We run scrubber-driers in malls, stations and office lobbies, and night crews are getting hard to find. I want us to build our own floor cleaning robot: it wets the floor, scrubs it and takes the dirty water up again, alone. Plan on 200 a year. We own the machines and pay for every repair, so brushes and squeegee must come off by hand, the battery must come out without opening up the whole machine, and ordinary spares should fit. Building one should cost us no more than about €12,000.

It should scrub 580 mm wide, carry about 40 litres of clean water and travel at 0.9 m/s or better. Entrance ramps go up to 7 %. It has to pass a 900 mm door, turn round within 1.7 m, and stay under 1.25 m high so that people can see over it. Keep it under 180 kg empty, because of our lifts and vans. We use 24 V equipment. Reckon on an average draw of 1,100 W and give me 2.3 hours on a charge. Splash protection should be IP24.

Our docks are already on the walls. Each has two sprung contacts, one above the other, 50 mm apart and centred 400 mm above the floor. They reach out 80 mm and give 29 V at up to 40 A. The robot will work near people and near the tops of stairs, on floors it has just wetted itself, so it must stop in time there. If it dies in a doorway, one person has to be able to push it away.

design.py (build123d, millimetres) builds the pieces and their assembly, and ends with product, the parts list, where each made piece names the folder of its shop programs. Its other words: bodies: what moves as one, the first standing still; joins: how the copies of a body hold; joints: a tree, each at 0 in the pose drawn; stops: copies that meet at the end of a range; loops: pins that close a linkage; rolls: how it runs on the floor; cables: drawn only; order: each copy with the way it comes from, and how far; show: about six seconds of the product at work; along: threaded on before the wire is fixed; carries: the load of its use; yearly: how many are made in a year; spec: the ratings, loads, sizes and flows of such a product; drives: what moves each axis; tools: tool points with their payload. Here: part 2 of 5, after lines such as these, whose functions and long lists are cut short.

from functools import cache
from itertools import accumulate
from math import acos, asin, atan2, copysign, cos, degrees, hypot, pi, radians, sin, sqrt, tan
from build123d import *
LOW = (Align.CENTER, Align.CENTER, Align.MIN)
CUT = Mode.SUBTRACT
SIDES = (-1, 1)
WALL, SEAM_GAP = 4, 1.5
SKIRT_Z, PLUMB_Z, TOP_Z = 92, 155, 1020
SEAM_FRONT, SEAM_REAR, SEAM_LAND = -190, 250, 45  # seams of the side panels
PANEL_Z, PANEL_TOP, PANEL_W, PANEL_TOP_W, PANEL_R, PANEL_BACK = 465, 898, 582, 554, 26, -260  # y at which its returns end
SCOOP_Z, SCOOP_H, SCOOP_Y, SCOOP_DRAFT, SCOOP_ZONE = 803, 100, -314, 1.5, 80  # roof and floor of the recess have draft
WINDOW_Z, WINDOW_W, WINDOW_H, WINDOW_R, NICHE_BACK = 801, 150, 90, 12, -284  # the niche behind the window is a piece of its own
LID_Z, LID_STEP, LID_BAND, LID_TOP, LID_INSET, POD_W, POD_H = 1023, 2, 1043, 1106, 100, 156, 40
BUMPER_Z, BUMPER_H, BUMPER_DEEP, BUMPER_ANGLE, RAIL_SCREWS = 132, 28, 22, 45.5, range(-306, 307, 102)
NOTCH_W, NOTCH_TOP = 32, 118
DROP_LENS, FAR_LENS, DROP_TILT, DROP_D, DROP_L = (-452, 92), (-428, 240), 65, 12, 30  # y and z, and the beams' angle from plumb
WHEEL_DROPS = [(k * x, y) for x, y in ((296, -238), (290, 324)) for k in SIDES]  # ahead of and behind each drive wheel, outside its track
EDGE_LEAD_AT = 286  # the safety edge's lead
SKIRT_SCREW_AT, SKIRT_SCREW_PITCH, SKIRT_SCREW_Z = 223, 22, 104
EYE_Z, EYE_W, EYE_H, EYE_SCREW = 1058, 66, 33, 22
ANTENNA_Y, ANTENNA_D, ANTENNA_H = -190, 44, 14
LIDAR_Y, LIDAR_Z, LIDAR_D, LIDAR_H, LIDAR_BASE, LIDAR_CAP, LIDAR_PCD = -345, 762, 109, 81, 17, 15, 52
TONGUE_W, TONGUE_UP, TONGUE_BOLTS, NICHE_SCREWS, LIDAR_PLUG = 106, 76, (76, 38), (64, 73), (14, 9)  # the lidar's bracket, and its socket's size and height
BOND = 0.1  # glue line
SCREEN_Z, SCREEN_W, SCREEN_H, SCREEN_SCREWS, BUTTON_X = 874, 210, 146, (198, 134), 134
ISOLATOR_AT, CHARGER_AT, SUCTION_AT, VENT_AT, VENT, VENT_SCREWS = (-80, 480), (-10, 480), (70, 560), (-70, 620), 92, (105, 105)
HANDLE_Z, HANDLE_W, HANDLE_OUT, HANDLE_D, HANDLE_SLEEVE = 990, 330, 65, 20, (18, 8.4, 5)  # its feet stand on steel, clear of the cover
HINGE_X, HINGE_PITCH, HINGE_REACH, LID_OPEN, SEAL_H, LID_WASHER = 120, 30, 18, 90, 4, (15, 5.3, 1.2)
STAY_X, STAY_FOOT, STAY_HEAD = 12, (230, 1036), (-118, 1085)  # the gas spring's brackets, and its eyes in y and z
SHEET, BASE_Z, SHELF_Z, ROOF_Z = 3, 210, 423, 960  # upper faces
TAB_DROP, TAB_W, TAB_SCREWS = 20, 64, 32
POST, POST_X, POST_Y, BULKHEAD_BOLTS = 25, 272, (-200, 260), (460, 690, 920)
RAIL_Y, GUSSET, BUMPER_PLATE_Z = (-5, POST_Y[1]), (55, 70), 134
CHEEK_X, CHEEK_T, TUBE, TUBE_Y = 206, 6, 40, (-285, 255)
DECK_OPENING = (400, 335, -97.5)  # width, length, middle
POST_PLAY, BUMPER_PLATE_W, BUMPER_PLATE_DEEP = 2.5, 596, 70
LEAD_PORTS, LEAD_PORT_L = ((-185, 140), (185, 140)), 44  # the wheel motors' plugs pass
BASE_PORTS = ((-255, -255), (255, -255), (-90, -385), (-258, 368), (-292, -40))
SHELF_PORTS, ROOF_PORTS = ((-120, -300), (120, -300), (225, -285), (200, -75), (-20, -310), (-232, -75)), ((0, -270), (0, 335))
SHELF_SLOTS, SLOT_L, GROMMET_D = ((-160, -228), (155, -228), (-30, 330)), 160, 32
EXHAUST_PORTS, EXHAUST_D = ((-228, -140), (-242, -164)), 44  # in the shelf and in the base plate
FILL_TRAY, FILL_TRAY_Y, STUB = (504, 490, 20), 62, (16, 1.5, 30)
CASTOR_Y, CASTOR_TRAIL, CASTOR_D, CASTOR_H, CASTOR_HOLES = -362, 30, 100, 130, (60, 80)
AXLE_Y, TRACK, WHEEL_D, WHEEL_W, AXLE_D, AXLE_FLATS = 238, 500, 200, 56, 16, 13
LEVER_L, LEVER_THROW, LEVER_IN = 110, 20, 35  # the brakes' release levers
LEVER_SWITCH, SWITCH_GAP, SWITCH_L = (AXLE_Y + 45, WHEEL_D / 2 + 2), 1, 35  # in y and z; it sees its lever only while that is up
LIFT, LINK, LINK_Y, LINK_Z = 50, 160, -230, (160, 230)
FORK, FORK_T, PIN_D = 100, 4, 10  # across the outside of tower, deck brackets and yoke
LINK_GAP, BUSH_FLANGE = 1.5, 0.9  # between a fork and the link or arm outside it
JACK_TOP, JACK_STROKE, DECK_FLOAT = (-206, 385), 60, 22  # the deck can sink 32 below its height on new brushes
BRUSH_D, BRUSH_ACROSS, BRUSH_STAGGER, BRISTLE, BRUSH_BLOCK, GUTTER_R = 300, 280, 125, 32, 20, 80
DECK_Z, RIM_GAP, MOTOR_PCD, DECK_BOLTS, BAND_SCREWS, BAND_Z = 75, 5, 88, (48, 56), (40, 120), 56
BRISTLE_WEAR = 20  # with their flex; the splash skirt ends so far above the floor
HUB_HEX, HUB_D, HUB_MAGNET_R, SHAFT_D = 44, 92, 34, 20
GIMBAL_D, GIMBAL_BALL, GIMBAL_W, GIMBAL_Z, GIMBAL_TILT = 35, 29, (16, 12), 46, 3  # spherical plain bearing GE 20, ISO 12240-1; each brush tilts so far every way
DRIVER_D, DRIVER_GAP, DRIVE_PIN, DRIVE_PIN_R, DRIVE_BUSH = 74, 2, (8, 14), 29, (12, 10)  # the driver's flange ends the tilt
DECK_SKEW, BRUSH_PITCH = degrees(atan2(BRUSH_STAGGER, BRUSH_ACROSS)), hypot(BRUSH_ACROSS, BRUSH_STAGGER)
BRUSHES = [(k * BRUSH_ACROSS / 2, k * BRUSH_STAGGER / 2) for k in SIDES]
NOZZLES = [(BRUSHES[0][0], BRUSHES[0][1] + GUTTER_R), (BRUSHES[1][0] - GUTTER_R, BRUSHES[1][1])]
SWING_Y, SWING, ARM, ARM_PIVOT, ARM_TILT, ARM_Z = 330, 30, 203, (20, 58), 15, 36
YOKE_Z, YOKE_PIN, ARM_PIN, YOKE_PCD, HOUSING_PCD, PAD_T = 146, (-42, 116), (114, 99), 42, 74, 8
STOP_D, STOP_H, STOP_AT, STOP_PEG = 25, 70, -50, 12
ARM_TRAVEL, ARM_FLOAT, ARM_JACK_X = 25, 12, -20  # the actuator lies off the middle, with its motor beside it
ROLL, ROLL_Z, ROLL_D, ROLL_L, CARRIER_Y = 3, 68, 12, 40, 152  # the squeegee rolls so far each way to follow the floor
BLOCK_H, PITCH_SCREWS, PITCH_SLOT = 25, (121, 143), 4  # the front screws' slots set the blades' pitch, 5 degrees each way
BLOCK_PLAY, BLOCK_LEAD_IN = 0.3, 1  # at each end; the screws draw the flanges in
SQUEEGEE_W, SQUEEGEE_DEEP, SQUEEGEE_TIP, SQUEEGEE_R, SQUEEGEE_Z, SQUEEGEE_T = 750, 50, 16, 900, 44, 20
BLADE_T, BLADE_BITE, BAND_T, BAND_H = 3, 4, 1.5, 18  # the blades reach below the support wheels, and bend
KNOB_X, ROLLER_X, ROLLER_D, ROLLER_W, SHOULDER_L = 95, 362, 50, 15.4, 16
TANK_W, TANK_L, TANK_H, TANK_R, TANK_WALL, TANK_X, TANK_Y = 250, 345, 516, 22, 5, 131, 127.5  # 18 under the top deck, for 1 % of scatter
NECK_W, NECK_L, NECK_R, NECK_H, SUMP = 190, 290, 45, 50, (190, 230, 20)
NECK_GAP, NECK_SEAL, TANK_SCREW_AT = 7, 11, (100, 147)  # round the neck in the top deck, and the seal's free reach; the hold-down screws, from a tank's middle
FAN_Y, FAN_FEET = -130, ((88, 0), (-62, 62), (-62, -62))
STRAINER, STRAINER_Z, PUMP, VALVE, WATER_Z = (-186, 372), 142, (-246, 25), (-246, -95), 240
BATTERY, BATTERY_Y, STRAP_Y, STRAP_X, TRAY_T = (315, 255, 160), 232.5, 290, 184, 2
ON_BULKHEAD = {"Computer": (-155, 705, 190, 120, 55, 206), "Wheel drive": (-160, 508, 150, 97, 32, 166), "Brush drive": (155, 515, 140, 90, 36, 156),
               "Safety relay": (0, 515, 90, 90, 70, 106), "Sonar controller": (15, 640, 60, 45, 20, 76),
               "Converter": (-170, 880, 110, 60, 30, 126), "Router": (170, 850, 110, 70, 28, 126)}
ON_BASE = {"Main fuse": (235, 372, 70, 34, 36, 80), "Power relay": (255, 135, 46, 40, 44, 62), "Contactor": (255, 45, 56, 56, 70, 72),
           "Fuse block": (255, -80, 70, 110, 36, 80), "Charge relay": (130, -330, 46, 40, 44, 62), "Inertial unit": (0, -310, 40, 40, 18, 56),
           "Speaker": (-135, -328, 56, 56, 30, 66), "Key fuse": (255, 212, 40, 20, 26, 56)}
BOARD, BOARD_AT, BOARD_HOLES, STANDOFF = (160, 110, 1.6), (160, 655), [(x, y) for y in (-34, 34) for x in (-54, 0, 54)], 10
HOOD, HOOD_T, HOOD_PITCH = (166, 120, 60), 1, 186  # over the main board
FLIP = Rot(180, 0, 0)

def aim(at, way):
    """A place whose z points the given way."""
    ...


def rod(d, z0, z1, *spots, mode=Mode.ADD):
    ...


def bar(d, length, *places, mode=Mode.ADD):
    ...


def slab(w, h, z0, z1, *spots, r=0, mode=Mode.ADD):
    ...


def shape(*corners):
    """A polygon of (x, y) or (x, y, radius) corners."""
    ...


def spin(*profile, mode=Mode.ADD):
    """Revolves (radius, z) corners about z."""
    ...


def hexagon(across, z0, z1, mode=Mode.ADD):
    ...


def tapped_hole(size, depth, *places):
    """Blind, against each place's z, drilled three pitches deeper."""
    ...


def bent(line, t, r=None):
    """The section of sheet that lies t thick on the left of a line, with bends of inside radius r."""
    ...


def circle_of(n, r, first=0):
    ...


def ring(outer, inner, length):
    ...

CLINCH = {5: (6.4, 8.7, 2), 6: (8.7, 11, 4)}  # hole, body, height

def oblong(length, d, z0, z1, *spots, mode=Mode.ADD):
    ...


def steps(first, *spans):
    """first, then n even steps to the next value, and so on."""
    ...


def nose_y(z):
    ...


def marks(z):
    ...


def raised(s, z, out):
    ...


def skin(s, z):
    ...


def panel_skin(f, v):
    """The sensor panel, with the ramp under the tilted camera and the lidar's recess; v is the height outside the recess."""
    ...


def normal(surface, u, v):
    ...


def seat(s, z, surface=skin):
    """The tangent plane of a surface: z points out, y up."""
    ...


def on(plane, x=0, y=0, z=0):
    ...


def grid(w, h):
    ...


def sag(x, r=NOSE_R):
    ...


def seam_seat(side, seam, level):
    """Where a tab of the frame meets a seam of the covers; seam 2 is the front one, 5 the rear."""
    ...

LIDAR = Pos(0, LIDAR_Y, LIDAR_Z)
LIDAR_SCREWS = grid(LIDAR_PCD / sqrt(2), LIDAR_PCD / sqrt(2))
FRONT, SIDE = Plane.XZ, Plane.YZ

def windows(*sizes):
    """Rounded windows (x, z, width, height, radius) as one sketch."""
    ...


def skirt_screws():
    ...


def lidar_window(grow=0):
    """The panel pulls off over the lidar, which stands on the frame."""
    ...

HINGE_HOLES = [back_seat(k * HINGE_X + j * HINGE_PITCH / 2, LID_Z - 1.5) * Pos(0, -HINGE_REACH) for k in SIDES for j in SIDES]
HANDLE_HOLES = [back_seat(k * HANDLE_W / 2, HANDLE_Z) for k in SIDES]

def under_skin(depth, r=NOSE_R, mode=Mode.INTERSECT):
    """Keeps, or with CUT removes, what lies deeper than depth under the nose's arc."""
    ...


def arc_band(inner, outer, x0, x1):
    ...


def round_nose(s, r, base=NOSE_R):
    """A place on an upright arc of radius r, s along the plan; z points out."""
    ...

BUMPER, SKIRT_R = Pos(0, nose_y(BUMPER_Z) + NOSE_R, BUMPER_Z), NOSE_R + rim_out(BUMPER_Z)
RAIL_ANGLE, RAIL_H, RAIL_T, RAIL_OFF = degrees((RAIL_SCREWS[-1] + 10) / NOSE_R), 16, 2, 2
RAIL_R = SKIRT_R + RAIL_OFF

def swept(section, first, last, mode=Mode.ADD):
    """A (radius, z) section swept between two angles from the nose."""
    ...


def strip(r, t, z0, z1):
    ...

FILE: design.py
def make_safety_edge():
    def section(grow):
        r, h = SKIRT_R + BOND, BUMPER_H / 2 + grow
        return shape((r, -h), (r + BUMPER_DEEP + grow, -h, h - 1), (r + BUMPER_DEEP + grow, h, h - 1), (r, h))
    with BuildPart() as edge:
        swept(section(0), -BUMPER_ANGLE + 1, BUMPER_ANGLE - 1)
        for first in (-BUMPER_ANGLE, BUMPER_ANGLE - 4):  # end caps
            swept(section(1), first, first + 4)
        for k in SIDES:
            with Locations(round_nose(k * radians(BUMPER_ANGLE), SKIRT_R + BUMPER_DEEP + 1, 1) * Rot(0, k * 45, 0)):
                Box(50, 50, 18, mode=CUT)
        for r, t, half in ((SKIRT_R - 1, 7.5, 4), (RAIL_R, RAIL_T + BOND, RAIL_H / 2 + BOND)):  # the T-slot in its foot
            swept(strip(r, t, -half, half), -RAIL_ANGLE - 0.2, RAIL_ANGLE + 0.2, CUT)
        swept(shape((SKIRT_R + 8, -10), (SKIRT_R + 19, -10, 9), (SKIRT_R + 19, 10, 9), (SKIRT_R + 8, 10)), -BUMPER_ANGLE + 4, BUMPER_ANGLE - 4, CUT)
    return edge.part


DROP = seat(0, (SKIRT_Z + NOTCH_TOP) / 2)
NOSE_DROP, FAR_DROP = (Pos(0, *lens) * Rot(-DROP_TILT, 0, 0) * Pos(0, 0, DROP_L) for lens in (DROP_LENS, FAR_LENS))
DROP_COLLAR = 14


def make_drop_sensor_holder():
    """Closes the skirt's notch from behind, and aims the sensor ahead under the skirt's edge."""
    collar = DROP.location.inverse() * NOSE_DROP * FLIP
    with BuildPart() as holder:
        slab(NOTCH_W + 28, NOTCH_TOP - SKIRT_Z + 6, -WALL - 4, 0, (0, 3), r=2)
        under_skin(WALL + BOND, SKIRT_R)
        slab(10, 14, -38, -WALL - 3, (0, 6))
        bar(DROP_D + 8, DROP_COLLAR, collar)
        bar(DROP_D + 0.4, DROP_COLLAR, collar, mode=CUT)
        bar(DROP_D + 10, DROP_L - DROP_COLLAR, collar * Pos(0, 0, DROP_COLLAR), mode=CUT)  # room for the nut
    return holder.part


def make_drop_sensor():
    """M12 x 1 barrel."""
    with BuildPart() as sensor:
        spin((0, 1 - DROP_L), (4.5, 1 - DROP_L), (4.5, -DROP_L), (DROP_D / 2, -DROP_L), (DROP_D / 2, 0), (4, 0), (4, 10), (0, 10))
        hexagon(16, 0, 4)
    return sensor.part


EYE_SPOTS = [(k * EYE_SCREW, 0) for k in SIDES]


def make_eye_bezel():
    with BuildPart() as bezel:
        with BuildSketch(Plane.XY.offset(-3)):
            SlotOverall(EYE_W, EYE_H)
        extrude(amount=6.5)
        under_skin(-BOND, mode=CUT)
        rod(21, -10, 1)
        with BuildSketch(Plane.XY.offset(1.5)):
            SlotOverall(EYE_W - 6, EYE_H - 6)
        extrude(amount=3, mode=CUT)
        rod(14.3, -10, 2, mode=CUT)
        rod(3.3, -3, 2, *EYE_SPOTS, mode=CUT)
    return bezel.part


def make_eye_plate():
    with BuildPart() as plate:
        with BuildSketch():
            SlotOverall(EYE_W - 6.6, EYE_H - 6.6)
        extrude(amount=1)
        rod(11, 0, 1, mode=CUT)
        rod(3.3, 0, 1, *EYE_SPOTS, mode=CUT)
    return plate.part


def make_lid_camera():
    with BuildPart() as camera:
        spin((0, 0), (7, 0), (7, 11.3), (5, 11.3), (5, 12.5), (3, 12.5), (0, 11.8))
        slab(26, 26, -9, 0, r=2)
    return camera.part


def make_antenna():
    with BuildPart() as puck:
        spin((0, 0), (ANTENNA_D / 2, 0), (ANTENNA_D / 2 - 1, ANTENNA_H, 5), (0, ANTENNA_H))
    return puck.part


def plan_face(z, out):
    ends = [0, *[marks(z)[k] for k in (0, 1, 3, 4, 6, 7, 8)]]
    flat = lambda s: raised(s, z, out) - Vector(0, 0, z)
    spans = [(k * a, k * b, turn) for k in SIDES for a, b, turn in zip(ends, ends[1:], (1, 1, 0, 1, 0, 1, 0))]
    return Face(Wire([Edge.make_three_point_arc(flat(a), flat((a + b) / 2), flat(b)) if turn else Edge.make_line(flat(a), flat(b)) for a, b, turn in spans]))


def make_lid_seal():
    """Soft foam."""
    with BuildPart() as seal:
        extrude(plan_face(LID_Z, -LID_STEP - 0.2) - plan_face(LID_Z, -LID_STEP - WALL - 1), SEAL_H, dir=(0, 0, -1))
    return seal.part


HINGE_AXIS = 7


def hinge_leaf(way):
    """A leaf of the hinge: the fixed one (-1) on the rear cover, the other on the lid.."""
    with BuildPart() as leaf:
        slab(50, 22, (BOND - LID_STEP) * (way > 0), 3, (0, way * 17.5), r=3)
        for x0, length in ((-25, 14), (11, 14)) if way < 0 else ((-10.7, 21.4),):
            bar(12, length, aim((x0, 0, HINGE_AXIS), (1, 0, 0)))
            slab(length, 9, 1, 5, (x0 + length / 2, way * 4.5))
        bar(6, 50, aim((-25, 0, HINGE_AXIS), (1, 0, 0)), mode=Mode.ADD if way < 0 else CUT)
        rod(5.5, -3, 4, *[(j * HINGE_PITCH / 2, way * HINGE_REACH) for j in SIDES], mode=CUT)
    return leaf.part


SPRING_TUBE, SPRING_GLAND = 290, 25


def spring_eye():
    bar(16, ROLLER_W, aim((-ROLLER_W / 2, 0, 0), (1, 0, 0)))
    cross_holes(8.05, (0, 0))


def make_gas_spring():
    """The tube, from its eye along z."""
    with BuildPart() as tube:
        spin((0, 0), (7.5, 0), (7.5, SPRING_TUBE), (3.03, SPRING_TUBE), (3.03, SPRING_TUBE - SPRING_GLAND), (6, SPRING_TUBE - SPRING_GLAND), (6, 40), (0, 40))
        spring_eye()
    return tube.part


def make_gas_spring_rod():
    """Its piston meets the tube's gland when the lid is upright."""
    piston = STAY_OPEN - SPRING_TUBE + SPRING_GLAND
    with BuildPart() as piston_rod:
        spin((0, 0), (3, 0), (3, piston), (5.97, piston), (5.97, piston + 10), (0, piston + 10))
        spring_eye()
    return piston_rod.part


def make_stay_post():
    """In y and z about the gas spring's lower eye."""
    foot, (front, rear) = ROOF_Z - STAY_FOOT[1], (TANK_Y + k * TANK_L / 2 - STAY_FOOT[0] for k in SIDES)
    with BuildPart() as post:
        extrude(shape((front, foot), (rear, foot), (rear, foot + 16, 5), (26, foot + 16, 10), (12, 12, 10), (-12, 12, 10), (-26, foot + 16, 10), (front, foot + 16, 5)), FORK_T, dir=(0, 0, 1))
        rod(6.2, 0, FORK_T, mode=CUT)
    return post.part


def make_stay_bracket():
    """Bonded under the lid, built about the upper eye."""
    top = LID_TOP - WALL - BOND - STAY_HEAD[1]
    with BuildPart() as bracket:
        extrude(ALONG * bent([(48, top), (0, top), (0, -11)], SHEET), 30, both=True)
        cross_holes(6.2, (0, 0))
    return bracket.part


def make_lidar_base():
    d, z = LIDAR_PLUG
    with BuildPart() as base:
        spin((0, 0), (LIDAR_D / 2, 0, 1.5), (LIDAR_D / 2, LIDAR_BASE), (0, LIDAR_BASE))
        bar(d, LIDAR_D / 2 + 14, aim((0, 0, z), (0, 1, 0)))  # its socket
        rod(4, 0, 8, *LIDAR_SCREWS, mode=CUT)
    return base.part


def make_lidar_window():
    return ring(LIDAR_D - 2, 0, LIDAR_H - LIDAR_BASE - LIDAR_CAP)


def make_lidar_cap():
    with BuildPart() as cap:
        spin((0, 0), (LIDAR_D / 2, 0), (LIDAR_D / 2, LIDAR_CAP, 5), (0, LIDAR_CAP))
    return cap.part


NICHE_WALL, NICHE_RIM, NICHE_FOAM, NICHE_FRONT = 2.5, 18, (8, 5.5), -319  # the seal is drawn free, and squeezed to the second size
NICHE_SPOTS = [(k * NICHE_SCREWS[0] / 2, NICHE_SCREWS[1]) for k in SIDES]


def behind_recess(depth):
    """What lies deeper than depth behind the back of the lidar's recess, near its window."""
    sections = []
    for f in steps(-0.27, 24, 0.27):
        points = [panel_skin(f, v) - normal(panel_skin, f, v) * depth for v in steps(SCOOP_Z - 36, 36, SCOOP_Z + 36)]
        points = [Vector(panel_skin(f, SCOOP_Z).X, p.Y, p.Z) for p in points]
        low, high = points[0], points[-1]
        corners = [high, *[Vector(high.X, y, SCOOP_Z + k * SCOOP_ZONE) for y, k in ((high.Y, 1), (PANEL_BACK, 1), (PANEL_BACK, -1), (low.Y, -1))], low]
        sections.append(Wire([Edge.make_spline(points, parameters=list(range(len(points)))), *[Edge.make_line(p, q) for p, q in zip(corners, corners[1:])]]))
    return Solid.make_loft(sections)


def bowl(grow):
    """The niche's inside, or with grow its outside."""
    with BuildPart(mode=Mode.PRIVATE) as body:
        extrude(FRONT.offset(-NICHE_BACK - grow) * lidar_window(grow), NICHE_BACK + grow - NICHE_FRONT)
        fillet(body.edges().group_by(Axis.Y)[-1], WINDOW_R - 2 + grow)
    return body.part


def make_lidar_niche():
    """Closes the recess behind the lidar; it sits on the lidar's bracket, and its rim follows the panel's back."""
    back = NICHE_BACK + NICHE_WALL
    with BuildPart() as niche:
        extrude(FRONT.offset(-back) * lidar_window(NICHE_RIM), back - NICHE_FRONT)
        add(behind_recess(WALL + NICHE_FOAM[1] + NICHE_WALL), mode=CUT)
        add(bowl(NICHE_WALL))
        add(behind_recess(WALL + NICHE_FOAM[1]), mode=Mode.INTERSECT)
        add(bowl(0), mode=CUT)
        slab(TONGUE_W + 1, LIDAR_D * 2, LIDAR_Z - FORK_T - 0.5, LIDAR_Z, (0, LIDAR_Y), mode=CUT)  # the bracket's way
        bar(LIDAR_PLUG[0] + 1, LIDAR_D, LIDAR * aim((0, 0, LIDAR_PLUG[1]), (0, 1, 0)), mode=CUT)
        slab(LIDAR_PLUG[0], LIDAR_D * 2, LIDAR_Z, LIDAR_Z + LIDAR_PLUG[1], (0, LIDAR_Y), mode=CUT)
        for x, y in NICHE_SPOTS:  # its feet
            slab(24, 20, LIDAR_Z, LIDAR_Z + 4, (x, back + 7))
            extrude(SIDE.offset(x + copysign(10.5, x)) * shape((back - 1, LIDAR_Z), (back + 17, LIDAR_Z), (back + 17, LIDAR_Z + 4), (back - 1, LIDAR_Z + 50)), 1.5, both=True)
            rod(4.5, LIDAR_Z, LIDAR_Z + 4, (x, LIDAR_Y + y), mode=CUT)
    return niche.part


def make_niche_seal():
    """A soft strip round the niche's rim."""
    free, squeezed = NICHE_FOAM
    with BuildPart() as seal:
        extrude(FRONT.offset(-NICHE_BACK) * (lidar_window(NICHE_RIM - 3) - lidar_window(1)), NICHE_BACK - NICHE_FRONT)
        add(behind_recess(WALL + squeezed - free), mode=Mode.INTERSECT)
        add(behind_recess(WALL + squeezed), mode=CUT)
    return seal.part


def make_screen():
    with BuildPart() as screen:
        slab(SCREEN_W, SCREEN_H, 0, 5, r=7)
        slab(SCREEN_W - 28, SCREEN_H - 30, -32, 0, r=6)
        slab(174, 110, 4, 5, mode=CUT)
        rod(3.3, 0, 5, *grid(*SCREEN_SCREWS), mode=CUT)
    return screen.part


def make_screen_overlay():
    with BuildPart() as overlay:
        slab(174, 110, 0, 0.8)
    return overlay.part


def make_stop_button():
    """For a 22 mm hole."""
    with BuildPart() as button:
        spin((0, -44), (10.8, -44), (10.8, -16), (11, -16), (11, 0), (15, 0), (15, 9), (9, 10), (9, 17), (20, 19), (20, 28, 5), (0, 31))
    return button.part


def make_key_switch():
    """For a 22 mm hole."""
    with BuildPart() as switch:
        spin((0, -40), (10.8, -40), (10.8, -16), (11, -16), (11, 0), (14.5, 0), (14, 7), (8, 8), (0, 8))
        slab(2.5, 18, 8, 28, r=1)
    return switch.part


def make_charge_socket():
    """For a 22 mm hole, with its cap on."""
    with BuildPart() as socket:
        spin((0, -30), (10.8, -30), (10.8, -16), (11, -16), (11, 0), (15, 0), (15, 3), (12, 3), (12, 6), (14.5, 6), (14.5, 18, 2), (0, 18))
    return socket.part


ISOLATOR_DEEP, ISOLATOR_STUDS = 40, grid(26, 0)[:2]


def make_isolator():
    """Its neck comes through a 22 mm hole from behind."""
    with BuildPart() as switch:
        spin((0, -ISOLATOR_DEEP), (26, -ISOLATOR_DEEP), (26, -WALL), (11, -WALL), (11, 12), (7, 12), (7, 20), (0, 20))
        slab(7, 19, 18, 44, r=3)
        rod(8, -ISOLATOR_DEEP - 10, -ISOLATOR_DEEP, *ISOLATOR_STUDS)
    return switch.part


def make_filter_fan():
    """Blows clean air in."""
    with BuildPart() as fan:
        slab(VENT + 28, VENT + 28, 0, 12, r=8)
        slab(VENT, VENT, -42, 0, r=7)
        with Locations(*[Pos(0, 12 * k, 9) * Rot(45, 0, 0) for k in range(-3, 4)]):
            Box(VENT - 8, 5, 14, mode=CUT)
        rod(VENT - 8, -42, -20, mode=CUT)
        rod(3.3, 0, 4, *grid(*VENT_SCREWS), mode=CUT)
        rod(7, 4, 12, *grid(*VENT_SCREWS), mode=CUT)
    return fan.part


def make_push_handle():
    with BuildPart() as handle:
        with BuildLine(Plane.XZ) as path:
            FilletPolyline((-HANDLE_W / 2, 0), (-HANDLE_W / 2, HANDLE_OUT), (HANDLE_W / 2, HANDLE_OUT), (HANDLE_W / 2, 0), radius=30)
        with BuildSketch():
            with Locations((-HANDLE_W / 2, 0)):
                Circle(HANDLE_D / 2)
        sweep(path=path.line)
        rod(8, 0, 16, *pair(0, 0, HANDLE_W), mode=CUT)
    return handle.part


# ================================================================ Frame: welded steel
ACROSS = Plane.YZ  # sketches in y and z
ALONG = Plane((0, 0, 0), x_dir=(1, 0, 0), z_dir=(0, -1, 0))  # sketches in x and z
POSTS = [(k * POST_X, y) for y in POST_Y for k in SIDES]
BULKHEAD_Y = POST_Y[0] - POST / 2
TANKS = [(k * TANK_X, TANK_Y) for k in SIDES]
FAN = (TANK_X, FAN_Y)
TANK_SCREWS = [(x + copysign(TANK_SCREW_AT[0], x) * k, y + TANK_SCREW_AT[1] * k) for x, y in TANKS for k in SIDES]


def pair(x, y, pitch):
    return [(x + k * pitch / 2, y) for k in SIDES]


def level_plate(level, front=8):
    """A plate of the frame, its top at z = 0, with four tabs turned down against the covers' seams."""
    inside = lambda s, gap=8: tuple(round(v) for v in raised(s, level, -WALL - gap))[:2]
    nose, corner, *_, rear, back, _ = marks(level)
    edge = round(skin(marks(level)[2], level).X) - 17
    half = [inside(nose, front), inside((nose + corner) / 2), inside(corner), (edge, SEAM_FRONT - 42), (edge, SEAM_REAR + 38), inside((rear + back) / 2), inside(back)]
    with BuildSketch(mode=Mode.PRIVATE) as outline:
        with BuildLine():
            Polyline(*half, *[(-x, y) for x, y in half[::-1]])
            ThreePointArc((-half[0][0], half[0][1]), inside(0, front), half[0])
        make_face()
    extrude(outline.sketch, SHEET, dir=(0, 0, -1))
    for side in SIDES:
        for seam in (2, 5):
            flange(seam_seat(side, seam, level), level, TAB_W, -TAB_DROP - 10, 20)
            bar(4, SHEET + 2, *[Pos(0, 0, -level) * on(seam_seat(side, seam, level), k * TAB_SCREWS / 2, 0, -WALL - SHEET - 1) for k in SIDES], mode=CUT)


def flange(face, level, width, reach, stub):
    """A flange of a level plate that lies against the inside of a cover, and ends reach above the plate's top."""
    out = Vector(face.z_dir.X, face.z_dir.Y, 0).normalized()
    lean = face.z_dir.Z / out.dot(face.z_dir)
    root = face.origin - face.z_dir * (WALL + BOND / 2)
    root = root + (Vector(0, 0, 1) - out * lean) * (level - root.Z) - Vector(0, 0, level)
    line = [(-reach * lean, reach), (0, 0), (-stub, 0)] if reach < 0 else [(-stub, -SHEET), (SHEET * lean, -SHEET), (-reach * lean, reach)]
    extrude(Plane(root, x_dir=out, z_dir=out.cross(Vector(0, 0, 1))) * bent(line, SHEET), width / 2, both=True)


def through(d, *spots):
    rod(d, -SHEET, 0, *spots, mode=CUT)


STRAINER_FEET, PUMP_FEET, VALVE_FEET = [(0, k * 24) for k in SIDES], 60, 56
WATER_SCREWS, STRAINER_SCREWS = [*pair(*PUMP, PUMP_FEET), *pair(*VALVE, VALVE_FEET)], [(STRAINER[0] + x, STRAINER[1] + y) for x, y in STRAINER_FEET]
BATTERY_BACK, STOP_SCREWS = BATTERY_Y + BATTERY[1] / 2 + 2, pair(0, 18, 220)
STRAP_SCREWS = [*pair(0, STRAP_Y, 2 * STRAP_X), *[(x, BATTERY_BACK + y) for x, y in STOP_SCREWS]]


def make_base_plate():
    with BuildPart() as plate:
        level_plate(BASE_Z)
        slab(*DECK_OPENING[:2], -SHEET, 0, (0, DECK_OPENING[2]), r=25, mode=CUT)
        through(GROMMET_D, *BASE_PORTS)
        with BuildSketch() as ports:
            with Locations(*LEAD_PORTS):
                SlotOverall(LEAD_PORT_L, GROMMET_D, rotation=90)
        extrude(ports.sketch, -SHEET, mode=CUT)
        through(EXHAUST_D, EXHAUST_PORTS[1])
        through(DROP_D + 0.5, *WHEEL_DROPS)
        through(18, STRAINER)
        through(4.5, *STRAINER_SCREWS)
        through(4, *WATER_SCREWS, *[spot for x, y, *_, pitch in ON_BASE.values() for spot in pair(x, y, pitch)])
        through(CLINCH[6][0], *STRAP_SCREWS)
        through(9, *[(x, SWING_Y + y) for x, y in circle_of(4, HOUSING_PCD / 2, 45)])  # room for the tips of the housing's screws
    return plate.part


def make_shelf():
    with BuildPart() as shelf:
        level_plate(SHELF_Z)
        slab(190, 160, -SHEET, 0, (0, nose_y(SHELF_Z)), r=12, mode=CUT)  # room behind the charging bars
        slab(POST + 2 * POST_PLAY, POST + 2 * POST_PLAY, -SHEET, 0, *POSTS, r=3, mode=CUT)  # it is welded to the rails, and clears the posts
        slab(SUMP[0] + 3, SUMP[1] + 3, -SHEET, 0, *TANKS, r=TANK_R + 1.5, mode=CUT)
        slab(130, 14, -SHEET, 0, *[(-100, FAN_Y + 24 * k) for k in range(-2, 3)], r=6, mode=CUT)  # the cooling air's way out
        through(EXHAUST_D, EXHAUST_PORTS[0])
        through(GROMMET_D, *SHELF_PORTS)
        oblong(SLOT_L, GROMMET_D, -SHEET, 0, *SHELF_SLOTS, mode=CUT)
        through(CLINCH[6][0], *[(FAN[0] + x, FAN[1] + y) for x, y in FAN_FEET])
    return shelf.part


def neck_plan(grow):
    return windows((0, 0, NECK_W + 2 * grow, NECK_L + 2 * grow, NECK_R + grow))


def make_top_deck():
    with BuildPart() as deck:
        level_plate(ROOF_Z)
        flange(seat(marks(1000)[8] - 1, 1000), ROOF_Z, HANDLE_W + 40, TOP_Z - ROOF_Z - 5, 12)
        slab(170, 84, -SHEET, 0, (0, nose_y(ROOF_Z)), r=8, mode=CUT)  # room for the hatch's pocket
        for spot in TANKS:
            extrude(Pos(*spot) * neck_plan(NECK_GAP), -SHEET, mode=CUT)
        through(CLINCH[6][0], *TANK_SCREWS)
        through(9, *POSTS)
        through(GROMMET_D, *ROOF_PORTS)
        bar(CLINCH[5][0], SHEET + 2, *[Pos(0, 0, -ROOF_Z) * p * Pos(0, 0, -WALL - SHEET - 1) for p in HINGE_HOLES], mode=CUT)
        bar(9, SHEET + 2, *[Pos(0, 0, -ROOF_Z) * p * Pos(0, 0, -WALL - SHEET - 1) for p in HANDLE_HOLES], mode=CUT)
        through(STUB[0] - 2 * STUB[1], SPILL_PORT)
    return deck.part


SPILL_PORT = SHELF_PORTS[5]


def make_tray_rim():
    """Half of the wall round both tanks' necks, which makes the top deck a tray for what is spilt."""
    w, length, h = FILL_TRAY
    with BuildPart() as rim:
        extrude(bent([(-w / 2, 0), (-w / 2, -length / 2), (w / 2, -length / 2), (w / 2, 0)], TRAY_T, 4), h, dir=(0, 0, 1))
    return rim.part


def make_tray_stub():
    """The tray drains through it to the floor."""
    d, wall, length = STUB
    return ring(d, d - 2 * wall, length)


def box_tube(size, length):
    slab(size, size, 0, length, r=4)
    slab(size - 4, size - 4, 0, length, r=2, mode=CUT)


POST_L = ROOF_Z - SHEET - BASE_Z


def make_front_post():
    with BuildPart() as post:
        box_tube(POST, POST_L)
        bar(5.5, POST, *[aim((0, -POST / 2, z - BASE_Z), (0, 1, 0)) for z in BULKHEAD_BOLTS], mode=CUT)
    return post.part


def make_rear_post():
    with BuildPart() as post:
        box_tube(POST, POST_L)
    return post.part


TANK_RAIL_L, SIDE_RAIL_L = 2 * POST_X - POST, POST_Y[1] - POST_Y[0] - POST


def make_tank_rail():
    with BuildPart() as rail:
        box_tube(POST, TANK_RAIL_L)
    return rail.part


def make_side_rail():
    with BuildPart() as rail:
        box_tube(POST, SIDE_RAIL_L)
    return rail.part


def make_gusset():
    """Leads a post's load over the cheek."""
    w, h = GUSSET
    with BuildPart() as gusset:
        extrude(shape((0, 0), (w, 0), (w, 8), (8, h), (0, h)), SHEET, dir=(0, 0, 1))
    return gusset.part


def make_tube_insert():
    with BuildPart() as insert:
        slab(POST - 4, POST - 4, -18, 0, r=2)
        rod(8, -18, 0, mode=CUT)
    return insert.part


def make_cross_tube():
    with BuildPart() as tube:
        box_tube(TUBE, 2 * CHEEK_X)
    return tube.part


UNDER = BASE_Z - SHEET


def make_cheek():
    """In y and z. Its nose props the bumper plate's wing; an open slot takes a hub motor's axle by its flats, with the nut and the lead on."""
    nose = [(-366, UNDER), (-368, 168, 15), (-392, 146, 6), (-392, BUMPER_PLATE_Z), (-335, BUMPER_PLATE_Z), (-305, 157, 10)]
    with BuildPart() as cheek:
        extrude(shape(*nose, (AXLE_Y - 85, 157, 20), (AXLE_Y - 42, 68, 25), (AXLE_Y + 42, 68, 25), (AXLE_Y + 100, 170, 20), (375, 180, 6), (375, UNDER)), CHEEK_T, dir=(0, 0, 1))
        with BuildSketch():
            with Locations((AXLE_Y, WHEEL_D / 2 - 0.15)):
                Circle(AXLE_D / 2 + 0.15)
                Rectangle(AXLE_D + 2, 40, align=(Align.CENTER, Align.MAX))
                Rectangle(AXLE_FLATS + 0.25, 80, mode=Mode.INTERSECT)
        extrude(amount=CHEEK_T, mode=CUT)
        extrude(shape((AXLE_Y, 76), (AXLE_Y - 9, 67), (AXLE_Y + 9, 67)), CHEEK_T, dir=(0, 0, 1), mode=CUT)
        rod(DROP_D, 0, CHEEK_T, LEVER_SWITCH, mode=CUT)  # M12 x 1
    return cheek.part


CASTOR_BRACKET = (130, 2 * (TUBE_Y[0] - TUBE / 2 - CASTOR_Y), UNDER - CASTOR_H)


def make_castor_bracket():
    w, length, h = CASTOR_BRACKET
    with BuildPart() as bracket:
        extrude(ALONG * bent([(-w / 2, h), (-w / 2, 0), (w / 2, 0), (w / 2, h)], FORK_T, 5), length / 2, both=True)
        rod(9, 0, FORK_T, *grid(*CASTOR_HOLES), mode=CUT)
    return bracket.part


TOWER_Y = TUBE_Y[0] + TUBE / 2
TOWER_PINS = [*[(LINK_Y, z) for z in LINK_Z], JACK_TOP]


def cross_holes(d, *spots):
    bar(d, 200, *[aim((-100, y, z), (1, 0, 0)) for y, z in spots], mode=CUT)


def make_lift_tower():
    """Its web stands on y = 0."""
    low, high, (y, z) = LINK_Z[0] - 18, JACK_TOP[1] + 17, JACK_TOP
    with BuildPart() as tower:
        extrude(Pos(0, 0, low) * bent([(-FORK / 2, 110), (-FORK / 2, 0), (FORK / 2, 0), (FORK / 2, 110)], FORK_T, 5), high - low, dir=(0, 0, 1))
        deep = LINK_Y - TOWER_Y + 18
        extrude(ACROSS * shape((0, low), (deep, low, 12), (deep, z - 90, 30), (y - TOWER_Y + 17, z - 30, 12), (y - TOWER_Y + 17, high, 12), (0, high)), FORK, both=True, mode=Mode.INTERSECT)
        cross_holes(PIN_D, *[(y - TOWER_Y, z) for y, z in TOWER_PINS])
    return tower.part


STOPS = [(k * ((FORK + STOP_D) / 2 * cos(radians(SWING)) - STOP_AT * sin(radians(SWING))),
          (FORK + STOP_D) / 2 * sin(radians(SWING)) + STOP_AT * cos(radians(SWING))) for k in SIDES]
PAD_L = 2 * (SWING_Y - TUBE_Y[1] - TUBE / 2)


def make_pivot_pad():
    with BuildPart() as pad:
        slab(200, PAD_L, 0, PAD_T, r=8)
        rod(31, 0, PAD_T, mode=CUT)
        rod(6, 0, PAD_T, *circle_of(4, HOUSING_PCD / 2, 45), mode=CUT)
        rod(STOP_PEG + 0.3, 0, PAD_T, *STOPS, mode=CUT)
    return pad.part


def make_swing_stop():
    r, peg = STOP_D / 2, STOP_PEG / 2
    with BuildPart() as stop:
        spin((0, -6), (peg - 1, -6), (peg, -5), (peg, 0), (r, 0), (r, STOP_H - 2), (r - 2, STOP_H), (0, STOP_H))
    return stop.part

def make_bumper_plate():
    """Backs the skirt behind the safety edge and carries the skirt's screws; its top is z = 0."""
    centre, outer, face = BUMPER.position.Y, SKIRT_R - WALL - SEAM_GAP, CASTOR_Y - CASTOR_BRACKET[1] / 2
    tabs = [seat(side * SKIRT_SCREW_AT, SKIRT_SCREW_Z).offset(-sag(17, outer)) for side in SIDES]
    with BuildPart() as plate:
        extrude(Pos(0, centre) * arc_band(outer - BUMPER_PLATE_DEEP, outer, -BUMPER_PLATE_W / 2, BUMPER_PLATE_W / 2), SHEET, dir=(0, 0, -1))
        slab(BUMPER_PLATE_W + 2, 100, -SHEET, 0, (0, -250), mode=CUT)
        slab(CASTOR_BRACKET[0] + 2, 60, -SHEET, 0, (0, face + 30), mode=CUT)
        with Locations(Pos(0, centre) * round_nose(EDGE_LEAD_AT, outer)):
            Box(14, 20, 24, mode=CUT)  # the safety edge's lead
        with Locations(*[on(tab, 0, -SKIRT_SCREW_Z, -WALL) for tab in tabs]):
            Box(42, 20, 24, mode=CUT)
        for tab in tabs:
            flange(tab, BUMPER_PLATE_Z, 34, SKIRT_SCREW_Z - 9 - BUMPER_PLATE_Z, 20)
        bar(3, SHEET + 3, *[Pos(0, 0, -BUMPER_PLATE_Z) * p * Pos(0, 0, -WALL - SHEET - 2) for p in skirt_screws()], mode=CUT)
    return plate.part


def make_sensor_tab():
    """Stands on the base plate, and aims the far drop sensor."""
    face = Pos(0, 0, -BASE_Z) * FAR_DROP * Pos(0, 0, -SHEET)
    _, y, z = (face * Pos(0, -14)).position
    heel = y + z / tan(radians(DROP_TILT))
    with BuildPart() as tab:
        extrude(ACROSS * bent([(y, z), (heel, 0), (heel + 22, 0)], SHEET), 15, both=True)
        bar(DROP_D + 0.5, SHEET, face, mode=CUT)
    return tab.part


def make_battery_tray():
    """Open at the rear, where the battery slides in."""
    w, length = BATTERY[0] + 12, BATTERY[1] + 12
    with BuildPart() as tray:
        extrude(ALONG * bent([(-w / 2, 18), (-w / 2, 0), (w / 2, 0), (w / 2, 18)], TRAY_T), length / 2 - 8, both=True)
        extrude(ACROSS * bent([(-length / 2, 18), (-length / 2, 0), (length / 2 - 8, 0)], TRAY_T), w / 2 - 8, both=True)
        slab(200, 150, 0, TRAY_T, r=15, mode=CUT)
    return tray.part


def make_battery_stop():
    with BuildPart() as stop:
        extrude(ACROSS * bent([(0, 30), (0, 0), (28, 0)], TRAY_T), 125, both=True)
        rod(6.6, 0, TRAY_T, *STOP_SCREWS, mode=CUT)
    return stop.part


def make_battery_strap():
    x, h = BATTERY[0] / 2 + 8, TRAY_T + BATTERY[2]
    with BuildPart() as strap:
        extrude(ALONG * bent([(-STRAP_X - 12, 0), (-x, 0), (-x, h), (x, h), (x, 0), (STRAP_X + 12, 0)], TRAY_T), 20, both=True)
        rod(6.6, 0, TRAY_T, *pair(0, 0, 2 * STRAP_X), mode=CUT)
    return strap.part


BULKHEAD = Plane((0, BULKHEAD_Y - SHEET, 0), x_dir=(1, 0, 0), z_dir=(0, -1, 0))
BULKHEAD_SCREWS = [(k * POST_X, z) for z in BULKHEAD_BOLTS for k in SIDES]
BOARD_SPOTS = [(BOARD_AT[0] + x, BOARD_AT[1] + y) for x, y in BOARD_HOLES]
LIDAR_TIES = [(x, LIDAR_Z + TONGUE_UP - 12 - TONGUE_BOLTS[1] / 2 + z) for x, z in grid(*TONGUE_BOLTS)]
HOOD_SPOTS = pair(*BOARD_AT, HOOD_PITCH)


def make_bulkhead():
    """In x and z, its front face at z = 0."""
    low, high = SHELF_Z + 15, ROOF_Z - 18
    with BuildPart() as plate:
        slab(2 * POST_X + POST, high - low, -SHEET, 0, (0, (low + high) / 2), r=8)
        slab(130, 56, -SHEET, 0, (-170, 808), (170, 772), r=15, mode=CUT)
        through(5.5, *BULKHEAD_SCREWS, *LIDAR_TIES)
        through(4, *HOOD_SPOTS, *[spot for x, z, *_, pitch in ON_BULKHEAD.values() for spot in pair(x, z, pitch)])
        through(3, *BOARD_SPOTS)
    return plate.part


SINK_D, SINK_PLAY = 9.2, 0.12  # for ISO 10642 M4, whose head lies so far under the face


def make_lidar_bracket():
    """Bolted to the bulkhead; its tongue reaches through the sensor panel's window. z = 0 is the lidar's foot."""
    back = BULKHEAD.origin.Y - LIDAR_Y
    with BuildPart() as bracket:
        extrude(ACROSS * bent([(0, -FORK_T), (back, -FORK_T), (back, TONGUE_UP)], FORK_T), TONGUE_W / 2, both=True)
        rod(TONGUE_W, -FORK_T, 0)
        with Locations(*[Pos(x, y, -FORK_T) * FLIP for x, y in LIDAR_SCREWS]):
            CounterSinkHole(4.5 / 2, SINK_D / 2, FORK_T, 90)
        rod(4, -FORK_T, 0, *NICHE_SPOTS, mode=CUT)
        bar(5.5, FORK_T, *[LIDAR.inverse() * on(BULKHEAD, x, z) for x, z in LIDAR_TIES], mode=CUT)
    return bracket.part


# ================================================================ Running gear, bought
def make_castor_plate():
    """z = 0 is the floor, as for its fork."""
    with BuildPart() as plate:
        slab(84, 104, CASTOR_H - 4, CASTOR_H, r=8)
        spin((0, CASTOR_H - 20), (6, CASTOR_H - 20), (6, CASTOR_H - 12), (30, CASTOR_H - 12), (33, CASTOR_H - 4), (0, CASTOR_H - 4))
        rod(9, CASTOR_H - 4, CASTOR_H, *grid(*CASTOR_HOLES), mode=CUT)
    return plate.part


def make_castor_fork():
    top, axle = CASTOR_H - 12.1, CASTOR_D / 2
    with BuildPart() as fork:
        rod(62, top - 10, top)
        rod(12.2, top - 10, top, mode=CUT)
        for y in (-20, 23):
            extrude(ALONG.offset(-y) * shape((-20, top - 4), (-14, 88, 20), (CASTOR_TRAIL - 4, axle - 20, 11), (CASTOR_TRAIL + 16, axle - 4, 11), (20, top - 4)), 3, dir=(0, -1, 0))
        bar(10, 46, aim((CASTOR_TRAIL, -23, axle), (0, 1, 0)))
        bar(15, 4, *[aim((CASTOR_TRAIL, 23 * k, axle), (0, k, 0)) for k in SIDES])
    return fork.part


def make_castor_hub():
    with BuildPart() as hub:
        spin((5.05, -19.5), (17, -19.5), (19, -9), (31, -9), (33, -15), (38, -15), (38, 15), (33, 15), (31, 9), (19, 9), (17, 19.5), (5.05, 19.5))
    return hub.part


def make_castor_tyre():
    with BuildPart() as tyre:
        spin((38, -16), (CASTOR_D / 2, -16, 9), (CASTOR_D / 2, 16, 9), (38, 16))
    return tyre.part


AXLE_SEAT, AXLE_L = TRACK / 2 - CHEEK_X - CHEEK_T, 28


def make_hub_stator():
    """Axle and stator; z points outward from the wheel's middle."""
    with BuildPart() as stator:
        rod(AXLE_D, -AXLE_SEAT - AXLE_L, -AXLE_SEAT)
        slab(AXLE_FLATS, 30, -AXLE_SEAT - AXLE_L, -AXLE_SEAT, mode=Mode.INTERSECT)
        spin((0, -AXLE_SEAT), (14, -AXLE_SEAT), (14, -18), (62, -18), (62, 16), (10, 16), (10, 22), (0, 22))
        rod(9, -AXLE_SEAT - AXLE_L, -20, mode=CUT)  # the leads' way
    return stator.part


def make_brake_lever():
    """Pressed down over its detent, its cam holds the wheel's spring brake open."""
    with BuildPart() as lever:
        rod(44, -LEVER_IN, 4 - LEVER_IN)
        slab(LEVER_L, 14, -LEVER_IN, 4 - LEVER_IN, (LEVER_L / 2, 0))
        rod(22, -5 - LEVER_IN, 4 - LEVER_IN, (LEVER_L, 0))
        rod(28.1, -LEVER_IN, 4 - LEVER_IN, mode=CUT)
    return lever.part


def make_lever_switch():
    """M12 x 1 barrel; z = 0 is its sensing face."""
    with BuildPart() as switch:
        spin((0, -SWITCH_L - 6), (4, -SWITCH_L - 6), (4, -SWITCH_L), (DROP_D / 2, -SWITCH_L), (DROP_D / 2, -0.5), (DROP_D / 2 - 0.5, 0), (0, 0))
    return switch.part


def make_hub_rotor():
    with BuildPart() as rotor:
        spin((14.05, -26), (78, -26, 3), (78, 26, 3), (66, 26), (62, 23), (26, 23), (22, 29), (0, 29), (0, 22.1), (10.05, 22.1), (10.05, 18), (63, 18), (63, -20), (14.05, -20))
        rod(8, 24, 26, *circle_of(8, 71), mode=CUT)
    return rotor.part


def make_tyre():
    r, w = WHEEL_D / 2, WHEEL_W / 2
    with BuildPart() as tyre:
        spin((78, -w), (r, -w, 8), *[p for z in (-10, 10) for p in ((r, z - 2), (r - 3, z - 1.5), (r - 3, z + 1.5), (r, z + 2))], (r, w, 8), (78, w))
    return tyre.part


# ================================================================ Scrub deck
RIM_IN, RIM_T = BRUSH_D / 2 + RIM_GAP, 3
MOTOR_SCREWS = circle_of(4, MOTOR_PCD / 2, 45)
DECK_PINS = [z - LIFT / 2 for z in LINK_Z]
BRACKET_BOLTS = grid(*DECK_BOLTS)
PIN_LONG, PIN_SHORT = FORK + 2 * (LINK_GAP + FORK_T) + 0.8, FORK + 1  # between the clips
EYE_T, SPACER = 20, (16, 10.2)  # the actuators' eyes, and the spacers beside them


def make_deck_plate():
    with BuildPart() as plate:
        with BuildSketch():
            SlotCenterToCenter(BRUSH_PITCH, 2 * (RIM_IN + RIM_T), rotation=DECK_SKEW)
        extrude(amount=-SHEET)
        through(50.4, *BRUSHES)
        through(6.6, *[(x + u, y + v) for x, y in BRUSHES for u, v in MOTOR_SCREWS])
        through(9, *BRACKET_BOLTS)
        through(10, *NOZZLES)  # M10 x 1
    return plate.part


def half_loop(r, t, z0, z1, d):
    """Half of a hoop round both brushes, with its screw holes."""
    with BuildPart() as loop:
        with BuildSketch(Plane.XY.offset(z0)):
            SlotCenterToCenter(BRUSH_PITCH, 2 * (r + t))
            SlotCenterToCenter(BRUSH_PITCH, 2 * r, mode=CUT)
            with Locations((0.5, 0)):
                Rectangle(400, 400, align=(Align.MIN, Align.CENTER), mode=Mode.INTERSECT)
        extrude(amount=z1 - z0)
        bar(d, 400, *[aim((x, -200, BAND_Z), (0, 1, 0)) for x in BAND_SCREWS], mode=CUT)
    return loop.part


HOOPS = {"rim": (RIM_IN, RIM_T, 42, DECK_Z - SHEET, 4), "skirt": (RIM_IN + RIM_T, BLADE_T, BRISTLE_WEAR, DECK_Z - SHEET, 4.5),
         "band": (RIM_IN + RIM_T + BLADE_T, BAND_T, BAND_Z - BAND_H / 2, BAND_Z + BAND_H / 2, 4.5)}


def make_deck_rim():
    return half_loop(*HOOPS["rim"])


def make_splash_skirt():
    return half_loop(*HOOPS["skirt"])


def make_skirt_band():
    return half_loop(*HOOPS["band"])


def make_deck_bracket():
    """Stands on the deck plate, on its +x side."""
    low, high = (z - DECK_Z for z in DECK_PINS)
    with BuildPart() as bracket:
        extrude(ALONG * bent([(8, 0), (FORK / 2, 0), (FORK / 2, high + 30)], FORK_T, 5), 42, both=True)
        extrude(ACROSS * shape((-42, 0), (42, 0), (42, 30), (17, high + 16, 12), (-17, high + 16, 12), (-42, 30)), FORK, dir=(1, 0, 0), mode=Mode.INTERSECT)
        rod(9, 0, FORK_T, *BRACKET_BOLTS[1::2], mode=CUT)
        cross_holes(PIN_D, (0, low), (0, high))
    return bracket.part


def make_lift_link():
    with BuildPart() as link:
        with BuildSketch():
            SlotCenterToCenter(LINK, 30)
        extrude(amount=FORK_T)
        rod(12, 0, FORK_T, *pair(0, 0, LINK), mode=CUT)
    return link.part


PIN_END, GROOVE = 4, 1.1


def pivot_pin(span):
    r, end = PIN_D / 2 - 0.02, span / 2 + GROOVE + PIN_END
    half = [(r, span / 2), (4, span / 2), (4, span / 2 + GROOVE), (r, span / 2 + GROOVE), (r, end - 1), (r - 1, end), (0, end)]
    with BuildPart() as pin:
        spin(*[(x, -z) for x, z in half[::-1]], *half)
    return pin.part


def make_long_pin():
    return pivot_pin(PIN_LONG)


def make_short_pin():
    return pivot_pin(PIN_SHORT)


IN_FORK, IN_ARM = (FORK - 2 * FORK_T - EYE_T) / 2 - 0.5, (FORK - EYE_T) / 2 + LINK_GAP - 0.5  # beside an eye in the middle


def spacer(length):
    return ring(*SPACER, length)


def make_short_spacer():
    return spacer(IN_FORK)


def make_yoke_spacer():
    return spacer(IN_FORK + ARM_JACK_X)


def make_motor_spacer():
    return spacer(IN_FORK - ARM_JACK_X)


def make_arm_spacer():
    return spacer(IN_ARM + ARM_JACK_X)


def make_long_spacer():
    return spacer(IN_ARM - ARM_JACK_X)


def jack_case(stroke, motor):
    """An actuator's case, from its eye along z; motor is the angle at which its motor lies beside the tube. Shut, its eyes are the stroke + 105 apart."""
    length = stroke + 90
    with BuildPart() as case:
        rod(36, 14, length)
        slab(EYE_T, 20, 0, 14)
        bar(20, EYE_T, aim((-EYE_T / 2, 0, 0), (1, 0, 0)))
        extrude(Pos(0, 0, 14) * Rot(0, 0, motor) * windows((20, 0, 78, 38, 18.5)), 26)
        rod(35, 40, 122, *circle_of(1, 40, motor))
        rod(20.1, 30, length, mode=CUT)
        cross_holes(PIN_D + 0.05, (0, 0))
    return case.part


def jack_rod(length, slot):
    """Its eye is a slot: the rod lifts, but doesn't push, so that what it lowers floats on the floor."""
    with BuildPart() as tube:
        rod(20, -length, -slot - 8)
        with BuildSketch(ACROSS) as eye:
            with Locations((0, -slot / 2)):
                SlotCenterToCenter(slot, 20, rotation=90)
                SlotCenterToCenter(slot, PIN_D + 0.05, rotation=90, mode=CUT)
        extrude(eye.sketch, EYE_T / 2, both=True)
    return tube.part


def make_brush_motor():
    """Upright gearmotor; z = 0 is its mounting face."""
    with BuildPart() as motor:
        spin((0, -SHEET), (25, -SHEET), (25, 0), (55, 0), (55, 14), (50, 16), (50, 62), (45, 66), (45, 200), (48, 200), (48, 235, 6), (0, 235))
        rod(25.1, -SHEET, 40, mode=CUT)
        rod(6, 0, 13, *MOTOR_SCREWS, mode=CUT)
    return motor.part


HUB_Z = (BRISTLE + 2, BRISTLE + BRUSH_BLOCK, BRISTLE + BRUSH_BLOCK + 8)  # hexagon, flange, top
DRIVER_Z = (GIMBAL_Z + GIMBAL_W[0] / 2, HUB_Z[2] + DRIVER_GAP, DECK_Z - 6)  # boss, flange, top
HUB_SEAT, SHAFT_SEAT = GIMBAL_Z - GIMBAL_W[1] / 2, GIMBAL_Z - GIMBAL_W[0] / 2  # under the outer and the inner ring
KEY, KEY_Z, KEYWAY = (6, 6, 14), DRIVER_Z[0] + 0.5, 12.8  # DIN 6885
HUB_MAGNETS, DRIVE_PINS = circle_of(3, HUB_MAGNET_R, 30), circle_of(3, DRIVE_PIN_R, 90)


def make_brush_shaft():
    with BuildPart() as shaft:
        spin((0, SHAFT_SEAT + 1), (SHAFT_D / 2 - 0.01, SHAFT_SEAT + 1), (SHAFT_D / 2 - 0.01, DRIVER_Z[2]), (12.5, DRIVER_Z[2]), (12.5, DECK_Z + 39.9), (0, DECK_Z + 39.9))
        slab(KEY[1], KEY[0], KEY_Z, KEY_Z + KEY[2], (SHAFT_D / 2 - 0.5, 0), mode=CUT)
        rod(8, SHAFT_SEAT, SHAFT_SEAT + 17, mode=CUT)
    return shaft.part


def make_key():
    with BuildPart() as key:
        slab(KEY[1], KEY[0] - 0.02, 0, KEY[2])
    return key.part


DRIVER = [(SHAFT_D / 2, DRIVER_Z[0]), (16, DRIVER_Z[0]), (16, DRIVER_Z[1]), (DRIVER_D / 2, DRIVER_Z[1]), (DRIVER_D / 2, DRIVER_Z[2]),
          (SHAFT_D / 2 + 0.5, DRIVER_Z[2]), (SHAFT_D / 2, DRIVER_Z[2] - 0.5)]
GIMBAL_SEAT = GIMBAL_D / 2 + 0.02  # room for retaining compound; a press would pinch the bearing's liner
HUB_BORE = [(GIMBAL_D / 2 + 0.5, HUB_Z[2]), (GIMBAL_SEAT, HUB_Z[2] - 0.5), (GIMBAL_SEAT, HUB_SEAT), (15.5, HUB_SEAT), (15.5, HUB_Z[0])]


def make_brush_driver():
    """Keyed to the shaft; its three pins turn the hub, and have room in its bushes to let it tilt."""
    with BuildPart() as driver:
        spin(*DRIVER)
        slab(KEYWAY, KEY[0], DRIVER_Z[0], DRIVER_Z[2], (KEYWAY / 2, 0), mode=CUT)
        rod(DRIVE_PIN[0], DRIVER_Z[1], DRIVER_Z[2], *DRIVE_PINS, mode=CUT)
    return driver.part


def make_gimbal_inner_ring():
    with BuildPart() as ball:
        Sphere(GIMBAL_BALL / 2)
        Box(GIMBAL_D, GIMBAL_D, GIMBAL_W[0], mode=Mode.INTERSECT)
        Cylinder(SHAFT_D / 2, GIMBAL_W[0], mode=CUT)
    return ball.part


def make_gimbal_outer_ring():
    with BuildPart() as race:
        Cylinder(GIMBAL_D / 2, GIMBAL_W[1])
        Sphere(GIMBAL_BALL / 2 + 0.03, mode=CUT)
    return race.part


def make_brush_hub():
    """Rocks on the spherical bearing, so that its brush lies flat on the floor."""
    foot, flange_z, top = HUB_Z
    with BuildPart() as hub:
        rod(HUB_D, flange_z, top)
        with BuildSketch(Plane.XY.offset(foot)) as drive:
            RegularPolygon(HUB_HEX / 2, 6, major_radius=False)
            fillet(drive.vertices(), 4)
        extrude(amount=flange_z - foot)
        spin((0, top), *HUB_BORE, (0, foot), mode=CUT)
        rod(12.1, flange_z, flange_z + 5, *HUB_MAGNETS, mode=CUT)
        rod(DRIVE_BUSH[0], flange_z, top, *DRIVE_PINS, mode=CUT)
    return hub.part


def make_end_washer():
    return ring(22.5, 8.5, 3)


def make_brush_block():
    with BuildPart() as block:
        top = BRISTLE + BRUSH_BLOCK
        spin((0, BRISTLE), (BRUSH_D / 2 - 4, BRISTLE), (BRUSH_D / 2 - 4, top - 8), (GUTTER_R + 22, top), (GUTTER_R + 12, top), (GUTTER_R + 8, top - 8), (GUTTER_R - 8, top - 8), (GUTTER_R - 12, top), (0, top))
        hexagon(HUB_HEX + 0.5, BRISTLE, top, mode=CUT)
        rod(10, BRISTLE, top, *circle_of(8, GUTTER_R), mode=CUT)
        add(make_brush_ring(), mode=CUT)
    return block.part


def make_brush_ring():
    """The steel that the hub's magnets hold."""
    with BuildPart() as steel:
        spin(*[(HUB_MAGNET_R + r, HUB_Z[1] - z) for r, z in ((-7, 2), (7, 2), (7, 0), (-7, 0))])
    return steel.part


def make_bristles():
    with BuildPart() as tufts:
        rod(BRUSH_D - 10, BRISTLE - 2, BRISTLE)
        rod(2 * GUTTER_R + 14, BRISTLE - 2, BRISTLE, mode=CUT)
        for n, r in ((44, BRUSH_D / 2 - 9), (36, BRUSH_D / 2 - 30), (30, BRUSH_D / 2 - 51)):
            with PolarLocations(r, n):
                Cone(9, 4, BRISTLE - 2, align=LOW)
    return tufts.part


def barb(d, length, place, bore):
    with Locations(place):
        Cylinder(d / 2, length, align=LOW)
        with Locations((0, 0, length - 6)):
            Cone(d / 2 + 0.8, d / 2 - 0.3, 6, align=LOW)
        Cylinder(bore / 2, length, align=LOW, mode=CUT)


def make_nozzle():
    with BuildPart() as nozzle:
        hexagon(14, 0, 5)
        rod(10, -8, 0)
        barb(6.5, 18, Pos(0, 0, 5), 4)
        rod(4, -8, 5, mode=CUT)
    return nozzle.part


# ================================================================ Squeegee
HOUSING_Z = (YOKE_Z + 9, UNDER - PAD_T)
BEARING = (17, 35, 10)  # 6003
BEARING_Z = (HOUSING_Z[0] + 4, HOUSING_Z[1] - BEARING[2])
BEARING_GAP = BEARING_Z[1] - BEARING_Z[0] - BEARING[2]


def make_bearing_housing():
    """z = 0 is its face against the pad."""
    low, seat_z, r = HOUSING_Z[0] - HOUSING_Z[1], BEARING_Z[0] - HOUSING_Z[1], BEARING[1] / 2
    with BuildPart() as housing:
        spin((15.5, low), (26, low), (27, low + 1), (27, -8), (46, -8), (46, 0), (r + 0.5, 0), (r, -0.5), (r, seat_z), (15.5, seat_z))
        rod(6.6, -8, 0, *circle_of(4, HOUSING_PCD / 2, 45), mode=CUT)
    return housing.part


SPINDLE_SEAT, SPINDLE_TOP = BEARING_Z[0] - YOKE_Z, HOUSING_Z[1] - YOKE_Z - 0.5


def make_spindle():
    """z = 0 is its face on the yoke."""
    r = BEARING[0] / 2
    with BuildPart() as spindle:
        spin((0, -3), (7.4, -3), (7.9, -2.5), (7.9, 0), (28, 0), (28, 6), (11, 6), (11, SPINDLE_SEAT), (r, SPINDLE_SEAT), (r, SPINDLE_TOP - 0.7), (r - 0.7, SPINDLE_TOP), (0, SPINDLE_TOP))
        tapped_hole(8, 16, Pos(0, 0, SPINDLE_TOP))
        rod(5, 0, 6, *circle_of(4, YOKE_PCD / 2, 45), mode=CUT)
    return spindle.part


def make_inner_spacer():
    return ring(22, 17.2, BEARING_GAP)


def make_outer_spacer():
    return ring(34.8, 30, BEARING_GAP)


def make_yoke():
    with BuildPart() as yoke:
        extrude(ALONG * bent([(FORK / 2, 40), (FORK / 2, YOKE_Z), (-FORK / 2, YOKE_Z), (-FORK / 2, 40)], FORK_T, 5), 70, both=True)
        y, z = ARM_PIVOT
        extrude(ACROSS * shape((-62, YOKE_Z), (-62, 102, 14), (y - 9, z - 12, 8), (y + 11, z - 12, 8), (y + 18, 112, 10), (y + 18, YOKE_Z)), FORK, both=True, mode=Mode.INTERSECT)
        rod(16, YOKE_Z - FORK_T, YOKE_Z, mode=CUT)
        rod(5.5, YOKE_Z - FORK_T, YOKE_Z, *circle_of(4, YOKE_PCD / 2, 45), mode=CUT)
        cross_holes(PIN_D, YOKE_PIN, ARM_PIVOT)
    return yoke.part


ARM_HALF = FORK / 2 + LINK_GAP + FORK_T


def face_of(way):
    """Centre and radius of the squeegee's rear (1) or front (-1) face."""
    apex, tip = ARM + way * SQUEEGEE_DEEP / 2, ARM + SQUEEGEE_DEEP / 2 - sag(SQUEEGEE_W / 2, SQUEEGEE_R) - SQUEEGEE_TIP * (way < 0)
    r = round(((SQUEEGEE_W / 2) ** 2 + (apex - tip) ** 2) / (2 * (apex - tip)))
    return apex - r, r


def midline(x):
    return round(sum(y + sqrt(r * r - x * x) for y, r in map(face_of, SIDES)) / 2)


KNOBS, ROLLERS = ([(k * x, midline(x)) for k in SIDES] for x in (KNOB_X, ROLLER_X))


BLOCK_W, BLOCK_L, BLOCK_THREAD, CARRIER_TOP = 2 * (ARM_HALF - FORK_T - BLOCK_PLAY), ROLL_L - 2, 14, SQUEEGEE_Z + FORK_T
BLOCK_Y = CARRIER_Y - ROLL_L / 2
HORN_FOOT = ROLL_Z + (ARM_HALF * sin(radians(ROLL)) + CARRIER_TOP - ROLL_Z) / cos(radians(ROLL))


def make_squeegee_arm():
    """A channel; its horns reach over the carrier and end the roll."""
    (y, z), (pin_y, pin_z), end = ARM_PIVOT, ARM_PIN, CARRIER_Y - 2
    with BuildPart() as arm:
        extrude(ALONG * bent([(-ARM_HALF, 130), (-ARM_HALF, ARM_Z), (ARM_HALF, ARM_Z), (ARM_HALF, 130)], FORK_T, 5), 200, both=True)
        extrude(ACROSS * shape((y - 16, ARM_Z), (end, ARM_Z), (end, HORN_FOOT), (end + 22, HORN_FOOT), (end + 22, ROLL_Z + 6, 8), (pin_y + 10, pin_z + 14, 12),
                               (pin_y - 10, pin_z + 14, 12), (y - 16, z + 12, 12)), FORK, both=True, mode=Mode.INTERSECT)
        cross_holes(12, ARM_PIVOT)
        cross_holes(PIN_D, ARM_PIN)
        cross_holes(6.6, (PITCH_SCREWS[1], ROLL_Z))
        with BuildSketch(ACROSS):
            with Locations((PITCH_SCREWS[0], ROLL_Z)):
                SlotCenterToCenter(PITCH_SLOT, 6.6, rotation=90)
        extrude(amount=FORK, both=True, mode=CUT)
    return arm.part


def block_screws(out=0):
    """On the roll block's ends, about its middle."""
    return [aim((k * (BLOCK_W / 2 + out), y - BLOCK_Y, 0), (k, 0, 0)) for k in SIDES for y in PITCH_SCREWS]
